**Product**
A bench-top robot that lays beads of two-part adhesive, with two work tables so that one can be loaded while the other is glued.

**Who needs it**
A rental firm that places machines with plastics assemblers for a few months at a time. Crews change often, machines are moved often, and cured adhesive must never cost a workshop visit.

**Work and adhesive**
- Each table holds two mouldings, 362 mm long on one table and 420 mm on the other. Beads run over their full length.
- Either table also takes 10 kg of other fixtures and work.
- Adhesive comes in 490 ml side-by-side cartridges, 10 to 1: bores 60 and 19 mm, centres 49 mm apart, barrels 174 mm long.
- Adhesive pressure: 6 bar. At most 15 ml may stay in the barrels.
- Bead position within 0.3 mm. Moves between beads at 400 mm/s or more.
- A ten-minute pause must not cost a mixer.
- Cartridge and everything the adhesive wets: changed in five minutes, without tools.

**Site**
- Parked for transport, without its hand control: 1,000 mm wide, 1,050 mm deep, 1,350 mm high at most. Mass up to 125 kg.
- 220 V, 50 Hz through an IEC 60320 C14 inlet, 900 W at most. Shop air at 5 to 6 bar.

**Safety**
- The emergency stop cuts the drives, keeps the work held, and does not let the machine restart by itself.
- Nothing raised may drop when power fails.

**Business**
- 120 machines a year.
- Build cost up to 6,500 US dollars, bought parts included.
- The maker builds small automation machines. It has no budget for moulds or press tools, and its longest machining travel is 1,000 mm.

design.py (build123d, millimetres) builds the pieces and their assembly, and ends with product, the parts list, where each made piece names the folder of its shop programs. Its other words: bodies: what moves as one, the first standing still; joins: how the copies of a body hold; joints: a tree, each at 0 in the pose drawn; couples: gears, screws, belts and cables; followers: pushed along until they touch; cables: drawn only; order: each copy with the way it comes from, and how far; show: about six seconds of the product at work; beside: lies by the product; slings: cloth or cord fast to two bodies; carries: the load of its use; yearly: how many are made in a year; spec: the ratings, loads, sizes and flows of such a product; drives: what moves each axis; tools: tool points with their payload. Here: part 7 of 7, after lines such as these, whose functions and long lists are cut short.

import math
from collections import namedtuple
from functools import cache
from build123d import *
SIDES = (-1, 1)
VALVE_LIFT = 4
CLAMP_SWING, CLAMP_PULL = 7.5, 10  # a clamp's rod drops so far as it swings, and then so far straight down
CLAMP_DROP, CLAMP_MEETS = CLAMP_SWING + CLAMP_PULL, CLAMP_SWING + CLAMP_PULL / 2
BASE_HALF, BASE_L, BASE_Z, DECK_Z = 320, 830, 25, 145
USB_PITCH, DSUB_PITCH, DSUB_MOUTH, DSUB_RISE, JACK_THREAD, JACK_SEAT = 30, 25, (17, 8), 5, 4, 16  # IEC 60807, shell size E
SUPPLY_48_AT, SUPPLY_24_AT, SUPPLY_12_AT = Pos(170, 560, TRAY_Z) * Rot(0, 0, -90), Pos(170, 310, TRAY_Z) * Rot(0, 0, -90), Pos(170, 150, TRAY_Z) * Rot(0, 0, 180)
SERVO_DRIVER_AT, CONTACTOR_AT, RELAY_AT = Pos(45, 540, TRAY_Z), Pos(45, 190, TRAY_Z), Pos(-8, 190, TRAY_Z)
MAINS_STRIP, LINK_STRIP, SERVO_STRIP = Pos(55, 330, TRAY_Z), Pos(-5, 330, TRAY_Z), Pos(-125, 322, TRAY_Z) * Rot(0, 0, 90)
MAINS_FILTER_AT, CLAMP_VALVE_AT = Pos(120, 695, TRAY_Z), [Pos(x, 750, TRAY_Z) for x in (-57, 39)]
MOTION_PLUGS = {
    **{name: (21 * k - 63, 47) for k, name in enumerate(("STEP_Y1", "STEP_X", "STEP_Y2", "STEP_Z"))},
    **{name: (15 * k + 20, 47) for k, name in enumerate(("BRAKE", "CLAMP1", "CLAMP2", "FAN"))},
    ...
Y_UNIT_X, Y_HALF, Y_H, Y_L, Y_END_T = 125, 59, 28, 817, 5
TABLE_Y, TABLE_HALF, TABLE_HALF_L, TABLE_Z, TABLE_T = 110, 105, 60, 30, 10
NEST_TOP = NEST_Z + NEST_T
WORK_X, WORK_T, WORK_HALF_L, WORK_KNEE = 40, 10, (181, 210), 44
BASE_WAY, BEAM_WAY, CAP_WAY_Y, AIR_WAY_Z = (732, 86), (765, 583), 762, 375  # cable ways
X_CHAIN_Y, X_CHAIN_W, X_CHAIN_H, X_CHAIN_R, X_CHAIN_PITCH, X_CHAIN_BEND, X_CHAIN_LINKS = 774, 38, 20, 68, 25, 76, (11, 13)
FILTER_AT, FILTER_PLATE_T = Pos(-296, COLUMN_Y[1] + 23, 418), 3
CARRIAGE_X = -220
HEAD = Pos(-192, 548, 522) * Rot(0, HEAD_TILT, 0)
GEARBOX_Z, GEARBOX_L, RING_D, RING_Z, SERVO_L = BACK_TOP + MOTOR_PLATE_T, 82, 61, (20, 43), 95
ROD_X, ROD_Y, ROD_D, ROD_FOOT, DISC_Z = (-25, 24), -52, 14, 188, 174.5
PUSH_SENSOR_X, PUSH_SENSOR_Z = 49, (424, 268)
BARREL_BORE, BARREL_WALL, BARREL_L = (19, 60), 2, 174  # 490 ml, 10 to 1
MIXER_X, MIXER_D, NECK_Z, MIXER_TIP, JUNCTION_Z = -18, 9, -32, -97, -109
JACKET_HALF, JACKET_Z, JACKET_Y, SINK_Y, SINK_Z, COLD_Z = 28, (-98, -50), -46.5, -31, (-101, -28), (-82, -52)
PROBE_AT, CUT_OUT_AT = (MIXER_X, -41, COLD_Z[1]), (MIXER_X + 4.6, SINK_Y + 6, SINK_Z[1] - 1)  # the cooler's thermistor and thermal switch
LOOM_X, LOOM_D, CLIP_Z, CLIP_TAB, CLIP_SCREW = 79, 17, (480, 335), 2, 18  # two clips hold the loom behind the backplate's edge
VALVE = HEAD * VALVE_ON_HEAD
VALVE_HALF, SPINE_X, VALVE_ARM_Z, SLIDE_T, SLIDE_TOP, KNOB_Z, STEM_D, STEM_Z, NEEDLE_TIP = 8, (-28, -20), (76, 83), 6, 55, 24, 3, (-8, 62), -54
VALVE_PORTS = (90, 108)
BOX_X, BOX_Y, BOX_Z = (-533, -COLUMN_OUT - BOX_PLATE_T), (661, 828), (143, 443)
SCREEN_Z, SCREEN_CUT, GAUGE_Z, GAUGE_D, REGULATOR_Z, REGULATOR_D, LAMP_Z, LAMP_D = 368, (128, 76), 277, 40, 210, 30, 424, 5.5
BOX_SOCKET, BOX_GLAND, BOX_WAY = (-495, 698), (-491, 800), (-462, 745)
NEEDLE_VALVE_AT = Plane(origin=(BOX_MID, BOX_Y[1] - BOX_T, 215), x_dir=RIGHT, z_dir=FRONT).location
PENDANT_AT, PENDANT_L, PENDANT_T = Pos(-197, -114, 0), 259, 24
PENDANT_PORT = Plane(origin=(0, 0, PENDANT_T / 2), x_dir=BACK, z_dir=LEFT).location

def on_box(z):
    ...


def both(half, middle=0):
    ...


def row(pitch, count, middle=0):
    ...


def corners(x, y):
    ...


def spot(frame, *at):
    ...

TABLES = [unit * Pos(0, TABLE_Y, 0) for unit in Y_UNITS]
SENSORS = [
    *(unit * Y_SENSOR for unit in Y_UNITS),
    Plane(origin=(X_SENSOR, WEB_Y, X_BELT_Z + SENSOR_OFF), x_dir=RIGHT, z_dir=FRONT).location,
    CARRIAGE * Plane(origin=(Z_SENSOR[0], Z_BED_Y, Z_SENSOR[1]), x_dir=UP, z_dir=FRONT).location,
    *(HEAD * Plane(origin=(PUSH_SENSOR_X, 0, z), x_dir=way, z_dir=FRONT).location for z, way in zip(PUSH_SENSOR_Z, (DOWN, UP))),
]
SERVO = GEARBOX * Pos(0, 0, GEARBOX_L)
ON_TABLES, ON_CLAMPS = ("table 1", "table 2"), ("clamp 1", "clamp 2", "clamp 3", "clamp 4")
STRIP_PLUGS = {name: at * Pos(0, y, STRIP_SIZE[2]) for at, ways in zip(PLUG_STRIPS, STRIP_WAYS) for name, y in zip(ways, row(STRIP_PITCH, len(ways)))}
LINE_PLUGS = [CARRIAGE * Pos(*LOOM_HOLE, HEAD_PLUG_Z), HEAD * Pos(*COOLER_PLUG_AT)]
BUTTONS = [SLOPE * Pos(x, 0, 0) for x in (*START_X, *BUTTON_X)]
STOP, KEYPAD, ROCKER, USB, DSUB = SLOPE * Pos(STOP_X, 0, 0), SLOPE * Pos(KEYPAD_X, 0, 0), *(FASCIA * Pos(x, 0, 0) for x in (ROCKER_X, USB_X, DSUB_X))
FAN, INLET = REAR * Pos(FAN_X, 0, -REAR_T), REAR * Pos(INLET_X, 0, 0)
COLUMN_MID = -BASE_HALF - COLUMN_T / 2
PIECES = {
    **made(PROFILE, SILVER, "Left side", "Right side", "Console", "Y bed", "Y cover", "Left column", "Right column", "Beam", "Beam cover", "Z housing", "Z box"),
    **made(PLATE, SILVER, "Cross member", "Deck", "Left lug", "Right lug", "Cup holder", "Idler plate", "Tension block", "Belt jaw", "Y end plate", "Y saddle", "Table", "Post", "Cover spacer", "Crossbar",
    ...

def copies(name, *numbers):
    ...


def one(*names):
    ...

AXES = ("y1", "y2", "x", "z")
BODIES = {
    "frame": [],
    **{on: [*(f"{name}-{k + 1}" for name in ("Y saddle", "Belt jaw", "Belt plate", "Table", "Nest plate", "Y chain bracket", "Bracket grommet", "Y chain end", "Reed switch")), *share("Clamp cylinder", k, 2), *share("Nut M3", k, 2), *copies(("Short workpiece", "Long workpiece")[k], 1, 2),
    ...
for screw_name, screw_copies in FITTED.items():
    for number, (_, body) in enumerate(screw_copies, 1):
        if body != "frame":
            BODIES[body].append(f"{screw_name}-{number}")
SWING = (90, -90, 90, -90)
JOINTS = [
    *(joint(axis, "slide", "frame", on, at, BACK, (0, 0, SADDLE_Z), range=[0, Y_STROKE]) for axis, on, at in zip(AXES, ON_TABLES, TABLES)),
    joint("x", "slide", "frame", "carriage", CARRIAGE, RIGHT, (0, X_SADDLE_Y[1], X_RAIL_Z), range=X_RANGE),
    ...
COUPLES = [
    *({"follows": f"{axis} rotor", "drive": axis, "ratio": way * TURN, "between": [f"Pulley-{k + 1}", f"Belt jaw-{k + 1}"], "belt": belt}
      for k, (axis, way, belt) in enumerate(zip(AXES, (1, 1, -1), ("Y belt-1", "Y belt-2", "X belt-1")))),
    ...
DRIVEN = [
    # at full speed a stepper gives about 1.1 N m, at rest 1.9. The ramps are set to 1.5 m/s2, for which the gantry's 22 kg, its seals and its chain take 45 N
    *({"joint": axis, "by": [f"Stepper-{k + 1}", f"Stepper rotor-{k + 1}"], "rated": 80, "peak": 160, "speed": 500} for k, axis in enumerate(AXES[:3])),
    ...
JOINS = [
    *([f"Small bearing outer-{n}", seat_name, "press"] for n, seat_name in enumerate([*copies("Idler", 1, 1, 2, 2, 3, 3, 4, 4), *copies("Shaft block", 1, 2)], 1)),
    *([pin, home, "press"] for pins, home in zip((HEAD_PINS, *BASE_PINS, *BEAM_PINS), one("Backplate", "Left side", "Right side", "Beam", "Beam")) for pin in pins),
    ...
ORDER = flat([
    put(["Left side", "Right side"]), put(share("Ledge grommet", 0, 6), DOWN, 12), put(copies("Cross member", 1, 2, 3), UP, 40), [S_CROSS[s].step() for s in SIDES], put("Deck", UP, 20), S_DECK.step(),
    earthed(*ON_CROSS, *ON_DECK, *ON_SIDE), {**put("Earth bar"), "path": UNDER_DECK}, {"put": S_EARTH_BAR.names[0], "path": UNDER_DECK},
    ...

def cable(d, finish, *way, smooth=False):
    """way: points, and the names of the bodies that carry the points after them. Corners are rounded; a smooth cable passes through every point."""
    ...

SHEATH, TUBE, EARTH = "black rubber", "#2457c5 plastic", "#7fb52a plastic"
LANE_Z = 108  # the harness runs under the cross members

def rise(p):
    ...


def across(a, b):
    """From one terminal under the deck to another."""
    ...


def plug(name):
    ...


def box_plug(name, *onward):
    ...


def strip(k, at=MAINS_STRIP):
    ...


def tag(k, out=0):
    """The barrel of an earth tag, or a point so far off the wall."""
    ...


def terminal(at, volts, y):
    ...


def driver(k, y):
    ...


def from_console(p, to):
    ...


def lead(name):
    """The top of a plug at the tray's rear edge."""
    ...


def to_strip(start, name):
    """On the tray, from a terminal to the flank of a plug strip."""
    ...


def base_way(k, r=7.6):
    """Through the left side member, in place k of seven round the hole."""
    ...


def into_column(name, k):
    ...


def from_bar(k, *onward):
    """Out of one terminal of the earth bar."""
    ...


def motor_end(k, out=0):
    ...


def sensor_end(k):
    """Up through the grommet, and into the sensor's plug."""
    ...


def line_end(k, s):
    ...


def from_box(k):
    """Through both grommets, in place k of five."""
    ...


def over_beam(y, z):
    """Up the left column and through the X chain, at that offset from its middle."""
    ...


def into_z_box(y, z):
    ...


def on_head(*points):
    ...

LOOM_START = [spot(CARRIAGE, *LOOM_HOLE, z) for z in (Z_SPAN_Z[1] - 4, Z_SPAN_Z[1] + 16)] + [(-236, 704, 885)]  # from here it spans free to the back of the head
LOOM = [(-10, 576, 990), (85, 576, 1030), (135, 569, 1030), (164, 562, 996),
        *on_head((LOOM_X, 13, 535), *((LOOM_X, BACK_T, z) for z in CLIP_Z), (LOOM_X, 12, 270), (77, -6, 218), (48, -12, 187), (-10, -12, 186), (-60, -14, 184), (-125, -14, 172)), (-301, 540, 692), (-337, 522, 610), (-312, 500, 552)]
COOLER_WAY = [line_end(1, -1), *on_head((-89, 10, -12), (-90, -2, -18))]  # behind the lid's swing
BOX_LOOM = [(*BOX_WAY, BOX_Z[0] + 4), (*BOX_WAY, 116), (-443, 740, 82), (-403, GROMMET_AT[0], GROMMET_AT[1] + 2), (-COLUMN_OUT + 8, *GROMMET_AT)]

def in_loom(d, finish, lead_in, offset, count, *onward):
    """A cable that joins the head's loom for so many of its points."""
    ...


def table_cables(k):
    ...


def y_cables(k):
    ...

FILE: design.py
FILTER_TOP, CONTACTS = [spot(MAINS_FILTER_AT, 0, y, 36) for y in both(6.7)], [spot(CONTACTOR_AT, 0, y, 48) for y in both(11)]
SERVO_ENDS = [spot(SERVO_DRIVER_AT, 0, y, 48) for y in row(29.2, 4)]
RELAY_ENDS = [spot(RELAY_AT, 0, y, 53) for y in row(18, 4)]
INLET_TABS, ROCKER_TABS = [spot(INLET, x, y, -32) for x, y in ((-7, 3), (7, 3), (0, 7))], [spot(ROCKER, x, y, -26) for x, y in corners(5, 5.5)]
AIR_PORTS = [spot(at, -10, -24, 11) for at in CLAMP_VALVE_AT]
COIL = [(40, 0, SERVO_L - 34), (50, -14, 50), (58, -18, 14), (60, -4, 4), (52, 8, 30), (46, 10, 82), (45, 0, 99), (44, -12, 84), (52, -8, 30), (62, 4, 8), (56, 18, 16), (46, 26, -30)]

# Supply rails
#   220 V 50 Hz, 6.3 A fuse in the inlet: mains filter, two-pole rocker, mains strip; from there the 24 V and 12 V supplies, and
#     through two poles of the contactor the 48 V supply and the servo driver. All mains cores run in sheaths.
#   Earth: the inlet's wire goes to the earth bar, which is screwed to the right side; from there one wire for each terminal goes to tray, cross member,
#     deck, left side, beam, Z box, rear panel and console. The earth points and the joint faces of sides, columns and beam are left bare.
#   Stop: both contacts of the button lie in the safety relay's channels, and once it has dropped it stays off until RESET is pressed. Its contacts lie in
#     the contactor's coil, in the needle valve's 24 V (which the pusher board also reads) and in the motion board's STOP input. The clamps keep hold of the work.
#   Z brake: its 24 V go from the motion board's BRAKE output through the contactor's third pole and then through the Z driver's own brake relay,
#     which opens on any alarm and on loss of the 48 V. Each of the three closes the brake by itself.
#   48 V 7.3 A: the four stepper drivers (4 A a phase, about 1.5 A each from the rail). Each one's alarm contact, shut while it is sound, goes back in its step cable.
#   24 V 6.5 A: safety relay, motion board and, through it, sensors, buttons, keypad, pendant, fan, clamp valves, Z brake and pusher board.
#   12 V 4.2 A: over the link strip, which carries no mains, and through the link cable to the pusher board, which switches the cooling element (3 A) and its fan.
#   Air at 6 bar: filter, both clamp valves, and the side box's regulator, gauge and needle valve.
# The link cable also carries, over the servo strip, the servo driver's pulses and its alarm, ready, torque-reached and in-position contacts; and the pusher board's OK output, which lets the program run on,
# and the motion board's glue-on output, which leaves the box by the grey lead and is plugged into the trigger socket, where a foot switch may take its place.
# Each stepper's cable holds its phases and its encoder pairs, the Z cable the brake's pair too; the servo's holds power, earth and encoder.
# The head cable holds both pusher sensors, the cooling element in series with its cut-out, its thermistor and its fan; each table's lead ends at the reed switch of its outer clamp.
CABLES = [
    cable(6, SHEATH, INLET_TABS[0], (INLET_TABS[0][0], 770, INLET_TABS[0][2]), (200, 720, LANE_Z - 6), (*FILTER_TOP[1][:2], LANE_Z - 6), FILTER_TOP[1]),
    cable(6, SHEATH, *rise(FILTER_TOP[0]), (240, 640, LANE_Z), (240, 100, LANE_Z), (ROCKER_TABS[0][0], 20, ROCKER_TABS[0][2]), ROCKER_TABS[0]),
    cable(6, SHEATH, *from_console(ROCKER_TABS[2], strip(0))),
    cable(2.5, EARTH, *from_bar(7, (INLET_TABS[2][0], 780, INLET_TABS[2][2]), INLET_TABS[2])),
    cable(2.5, EARTH, tag(1), tag(1, 20), *reversed(rise(strip(2)))),
    *(cable(2.5, EARTH, *from_bar(way, *between, tag(k, 15), tag(k))) for way, k, between in (
        (0, 8, [(246, 640, LANE_Z - 4), (246, 100, LANE_Z - 4)]), (1, 0, []), (2, 2, []), (3, 3, []), (4, 4, [(170, 750, LANE_Z), (-170, 750, LANE_Z)]), (8, 7, []))),
    cable(2.5, EARTH, *from_bar(5, (170, 742, LANE_Z), (-170, 742, LANE_Z), *base_way(0, 1.5), (COLUMN_MID, 760, 160), (COLUMN_MID, BEAM_WAY[0] - 4, BEAM_WAY[1] + 4), (-235, BEAM_WAY[0] - 4, BEAM_WAY[1] + 4), tag(5, 15), tag(5))),
    cable(2.5, EARTH, *from_bar(6, (170, 746, LANE_Z), (-170, 746, LANE_Z), *base_way(0, -1.5), *over_beam(-13.5, 0), (CARRIAGE_X - 32, X_CHAIN_Y - 13.5, 808), tag(6, 12), tag(6))),
    *(cable(6, SHEATH, *across(a, b)) for a, b in (
        (strip(3), terminal(SUPPLY_24_AT, 24, -28.5)), (strip(4), terminal(SUPPLY_12_AT, 12, -23.8)), (strip(5), CONTACTS[1]), (CONTACTS[0], terminal(SUPPLY_48_AT, 48, -33.2)), (CONTACTS[0], SERVO_ENDS[0]))),
    *(cable(5, SHEATH, *across(terminal(SUPPLY_48_AT, 48, 4.75 + 9.5 * k), driver(k, 0))) for k in range(4)),
    *(cable(4, SHEATH, *across(plug(f"STEP_{axis.upper()}"), driver(k, -25))) for k, axis in enumerate(AXES)),
    cable(5, SHEATH, *across(terminal(SUPPLY_24_AT, 24, 28.5), plug("POWER"))),
    *(cable(4, SHEATH, *across(start, strip(k, LINK_STRIP))) for start, k in ((terminal(SUPPLY_12_AT, 12, 23.8), 0), (RELAY_ENDS[3], 1), (plug("LINK"), 3))),
    cable(4, SHEATH, *across(SERVO_ENDS[1], strip(0, SERVO_STRIP))),
    cable(4, SHEATH, *to_strip(strip(9, SERVO_STRIP), "LINK")),
    *(cable(3, SHEATH, *across(a, b)) for a, b in (
        (terminal(SUPPLY_24_AT, 24, 19), RELAY_ENDS[2]), (RELAY_ENDS[2], CONTACTS[1]), (RELAY_ENDS[3], plug("STOP")), (plug("BRAKE"), CONTACTS[1]), (CONTACTS[0], driver(3, 25)))),
    *(cable(3, SHEATH, *from_console(p, plug(name))) for name, p in (
        *zip(("START1", "START2", "PURGE", "RESET"), (spot(at, 5.5, 0, -37) for at in BUTTONS)), ("KEYPAD", spot(KEYPAD, 0, 0, -16)), ("USB", spot(USB, 0, 0, -24)), ("PENDANT", spot(DSUB, 0, 0, -14)))),
    *(cable(3, SHEATH, *from_console(p, RELAY_ENDS[k])) for p, k in ((spot(STOP, -5.2, 0, -47), 0), (spot(STOP, 5.2, 0, -47), 0), (spot(BUTTONS[3], -5.5, 0, -37), 1))),
    *(cable(7, SHEATH, *to_strip(start, name)) for name, start in (*((axis.upper(), driver(k, 25)) for k, axis in enumerate(AXES)), ("SERVO", SERVO_ENDS[3]), ("LINK", strip(9, LINK_STRIP)))),
    *(cable(3, SHEATH, *to_strip(plug(name), name)) for name in STRIP_PLUGS if name in MOTION_PLUGS and name != "LINK"),
    cable(3, SHEATH, *rise(lead("FAN")), (170, 750, LANE_Z + 5), (60, 750, LANE_Z + 5), (36, 780, LANE_Z), spot(FAN, -36, 26, -25)),
    *(cable(3, SHEATH, *across(plug(f"CLAMP{k + 1}"), spot(at, 40, 0, 28))) for k, at in enumerate(CLAMP_VALVE_AT)),
    *y_cables(0), *y_cables(1), *table_cables(0), *table_cables(1),
    cable(7, SHEATH, *into_column("X", 0), (COLUMN_MID, 768, 160), (COLUMN_MID - 6, BEAM_WAY[0] + 1, BEAM_WAY[1]), (motor_end(2, 26)[0], BEAM_WAY[0] + 1, BEAM_WAY[1]), motor_end(2, 26), motor_end(2)),
    cable(2, SHEATH, *into_column("HOME_X", 1), (COLUMN_MID, BEAM_WAY[0] - 5, BEAM_WAY[1] - 2), (-228, BEAM_WAY[0] - 5, BEAM_WAY[1] - 2), *sensor_end(2)),
    cable(7, SHEATH, *into_column("Z", 5), *over_beam(11, 1), (-245, X_CHAIN_Y + 11, 807), (-245, X_CHAIN_Y + 11, motor_end(3)[2]), (-150, 765, motor_end(3)[2]), motor_end(3, 36), motor_end(3)),
    cable(2, SHEATH, *into_column("HOME_Z", 3), *over_beam(-13, 4), *into_z_box(-13, 4), (-240, 690, 808), *sensor_end(3)),
    in_loom(7, SHEATH, [*into_column("SERVO", 4), *over_beam(3, 1), *into_z_box(3, 1)], (0, 4, 0), 2, *(spot(SERVO, *p) for p in reversed(COIL))),
    cable(4, SHEATH, "head", *(spot(SERVO, *p) for p in (COIL[6], (47, 0, 90), (40, 0, SERVO_L - 11))), smooth=True),
    cable(6, SHEATH, *box_plug("HEAD"), *from_box(0), *over_beam(-4, 1), *into_z_box(-4, 1), (CARRIAGE_X - 10, 700, 790), (CARRIAGE_X - 10, 680, 722), spot(LINE_PLUGS[0], 0, 0, -46), line_end(0, -1)),
    in_loom(6, SHEATH, ["carriage", line_end(0, 1)], (0, -3.5, 0), len(LOOM) - 2, (-298, 544, 660), line_end(1, 1)),
    *(in_loom(4, TUBE, [spot(NEEDLE_VALVE_AT, x, 24, 11), spot(NEEDLE_VALVE_AT, x, 55, 11), (BOX_WAY[0], BOX_WAY[1] + 10, 270), *from_box(1 + n), *over_beam(-9.5, 4.5 * n - 1), *into_z_box(-9.5, 4.5 * n - 1)],
              (4 * SIDES[n], 0, 4 * SIDES[n]), len(LOOM), spot(VALVE, -30, 0, z + 2), spot(VALVE, -18, 0, z)) for n, (x, z) in enumerate(zip((-18, -2), VALVE_PORTS))),
    cable(LOOM_D, SHEATH, "carriage", *LOOM_START, "head", *LOOM, smooth=True),  # spiral wrap
    cable(20, SHEATH, *BOX_LOOM, smooth=True),  # spiral wrap
    *(in_loom(3, SHEATH, ["carriage", line_end(0, 1)], (0, -3.5, 0), count, *on_head(*onward, (76, -2, z + 46 * s), (66, -6, z + 50 * s)), spot(at, 42, 0, 5), spot(at, 29, 0, 3.5))
      for at, z, s, count, onward in zip(SENSORS[4:], PUSH_SENSOR_Z, SIDES, (6, 7), ([(LOOM_X, 11, 400)], []))),  # these cores of the head cable leave the wrap at the sensors
    *(cable(3, SHEATH, "head", *COOLER_WAY, *on_head(*end), smooth=True) for end in (
        ((-72, -33, -27), (-40, -33, -32), (MIXER_X - 11, -33, -42), (MIXER_X - 11, -33, COLD_Z[1])),
        ((-72, -33, -27), (-40, -35, -32), (MIXER_X - 2, -38, -41), (*PROBE_AT[:2], COLD_Z[1] + 2)),
        ((-72, -20, -24.5), (-56, -22, -24.5), (CUT_OUT_AT[0] - 6, -22, -24.5), (CUT_OUT_AT[0], -22, CUT_OUT_AT[2])),
        ((-96, 10, -20), (-84, 22, -70), (-56, 10, -84), (MIXER_X - 25, 5, -84)))),
    *(cable(d, SHEATH, *into_column("LINK", 2), *reversed(from_box(3)), *reversed(box_plug(name))) for d, name in ((8, "LINK"), (4, "STATUS"))),  # one sheath, which forks in the box
    cable(6, TUBE, spot(FILTER_AT, -20, 0, 0), (COLUMN_MID, *tuple(FILTER_AT.position)[1:]), (COLUMN_MID, FILTER_AT.position.Y, AIR_WAY_Z), (COLUMN_MID, 735, AIR_WAY_Z), (COLUMN_MID, 728, 140),
          *reversed(base_way(6)), (-215, 695, 80), (-110, 695, AIR_PORTS[0][2]), (AIR_PORTS[0][0], 695, AIR_PORTS[0][2]), AIR_PORTS[0]),
    cable(6, TUBE, (-110, 695, AIR_PORTS[0][2]), (-80, 685, AIR_PORTS[1][2]), (AIR_PORTS[1][0], 685, AIR_PORTS[1][2]), AIR_PORTS[1]),
    cable(6, TUBE, (COLUMN_MID, 728, 140), (COLUMN_MID, 718, 110), *reversed(from_box(4)), (-500, 720, REGULATOR_Z), (-500, BOX_Y[0] + 22, REGULATOR_Z), spot(on_box(REGULATOR_Z), -30, 0, -22)),
    cable(6, TUBE, spot(on_box(REGULATOR_Z), 30, 0, -22), (-388, BOX_Y[0] + 22, REGULATOR_Z), (-388, 790, 165), spot(NEEDLE_VALVE_AT, -10, -52, 11), spot(NEEDLE_VALVE_AT, -10, -24, 11)),
    cable(4, TUBE, spot(on_box(REGULATOR_Z), 0, 10, -38), spot(on_box(REGULATOR_Z), 0, 10, -62), spot(on_box(GAUGE_Z), 0, 0, -62), spot(on_box(GAUGE_Z), 0, 0, -36)),
    cable(3, SHEATH, *box_plug("VALVE", spot(NEEDLE_VALVE_AT, 40, 0, 55), spot(NEEDLE_VALVE_AT, 40, 0, 28))),
    cable(4, SHEATH, *box_plug("SCREEN", spot(on_box(SCREEN_Z), 0, 0, -55), spot(on_box(SCREEN_Z), 0, 0, -28))),
    cable(3, SHEATH, *box_plug("LAMP", spot(on_box(LAMP_Z), 0, 0, -35), spot(on_box(LAMP_Z), 0, 0, -10))),
    cable(3, SHEATH, *box_plug("TRIGGER", (*BOX_SOCKET, 405), (*BOX_SOCKET, BOX_Z[1] - 12))),
    cable(4, "grey plastic", *box_plug("GLUE", (*BOX_GLAND, 405), (*BOX_GLAND, BOX_Z[1] + 34), (BOX_SOCKET[0], BOX_SOCKET[1] + 50, BOX_Z[1] + 50), (*BOX_SOCKET, BOX_Z[1] + 52), (*BOX_SOCKET, BOX_Z[1] + 12))),
    cable(7, SHEATH, spot(DSUB, 0, 0, DSUB_RISE + 50), (-243, -128, 48), (-262, -128, 34), (-268, -90, 20), (-272, -88, 6), (-268, -110, 8), spot(PENDANT_AT * PENDANT_PORT, 0, 0, 50), smooth=True),
]

NEEDLE = spot(VALVE, 0, 0, NEEDLE_TIP)
UNDER_NEEDLE = NEEDLE[1] - TABLE_Y


def bead(k, pushed):
    """Along one leg of a table's left workpiece, from the fork toward the knee."""
    axis, x = AXES[k], SIDES[k] * Y_UNIT_X - WORK_X - NEEDLE[0]
    down = DECK_Z + NEST_TOP - NEEDLE[2] + 2
    return [{"move": {axis: UNDER_NEEDLE - 100, "x": x}, "seconds": 1.1},
            {"move": {"z": down + 68}, "seconds": 0.5},
            {"move": {axis: UNDER_NEEDLE - 35, "z": down + 50, "pusher": pushed, "valve": VALVE_LIFT}, "seconds": 0.9},
            {"move": {"z": 0, "valve": 0}, "seconds": 0.5}]


def clamps(drop, swung):
    return {**dict.fromkeys(ON_CLAMPS, drop), **{f"{on} swing": angle * swung for on, angle in zip(ON_CLAMPS, SWING)}}


SHOW = [{"move": clamps(CLAMP_SWING, True), "seconds": 0.3}, {"move": clamps(CLAMP_MEETS, True), "seconds": 0.2}, *bead(0, 40), *bead(1, 80),
        {"move": {"y1": 0, "y2": 0, "x": 0}, "seconds": 1.2}, {"move": clamps(CLAMP_SWING, True), "seconds": 0.2}, {"move": clamps(0, False), "seconds": 0.3}]

product = {
    "name": "Two-table gantry dispenser for two-part adhesive",
    "yearly": 120,
    "pieces": PIECES,
    "bodies": BODIES,
    "joins": JOINS,
    "joints": JOINTS,
    "couples": COUPLES,
    "followers": [{"joint": f"{size.lower()} piston", "between": one(f"{size} piston", f"{size} disc"), "toward": -1} for size in ("Small", "Large")],
    "slings": [["Y chain-1", "frame", "table 1"], ["Y chain-2", "frame", "table 2"], ["X chain-1", "frame", "carriage"]],
    "drives": DRIVEN,
    "tools": [{"on": "Needle-1", "at": NEEDLE, "payload_kg": 0.7}, *({"on": f"Nest plate-{k + 1}", "at": spot(at, 0, 0, NEST_TOP), "payload_kg": 10} for k, at in enumerate(TABLES))],
    "cables": CABLES,
    "order": ORDER,
    "show": SHOW,
    "beside": [*one("Pendant", "Pendant screen", "Pendant keys"), "Pendant plug-2", *copies("Jack screw", 3, 4)],
    "carries": [{"on": [f"Nest plate-{n}"], "newtons": 100} for n in (1, 2)],
    "spec": {"size": [885, None, 1205], "grams": 112000, "volts": 220, "watts": 900,
             "hot": {"Cooling element-1": 50},  # no heater: this is the cooler's warm side
             "loads": [{"joint": "pusher", "newtons": 2000}],
             "flows": [{"of": "adhesive", "bar": 6, "in": spot(HEAD, ROD_X[1], ROD_Y, BARREL_L / 2), "out": spot(VALVE, 0, 0, NEEDLE_TIP + 1), "open": {"valve": VALVE_LIFT}, "shut": {"valve": 0}, "bore": 0.8}]},
}
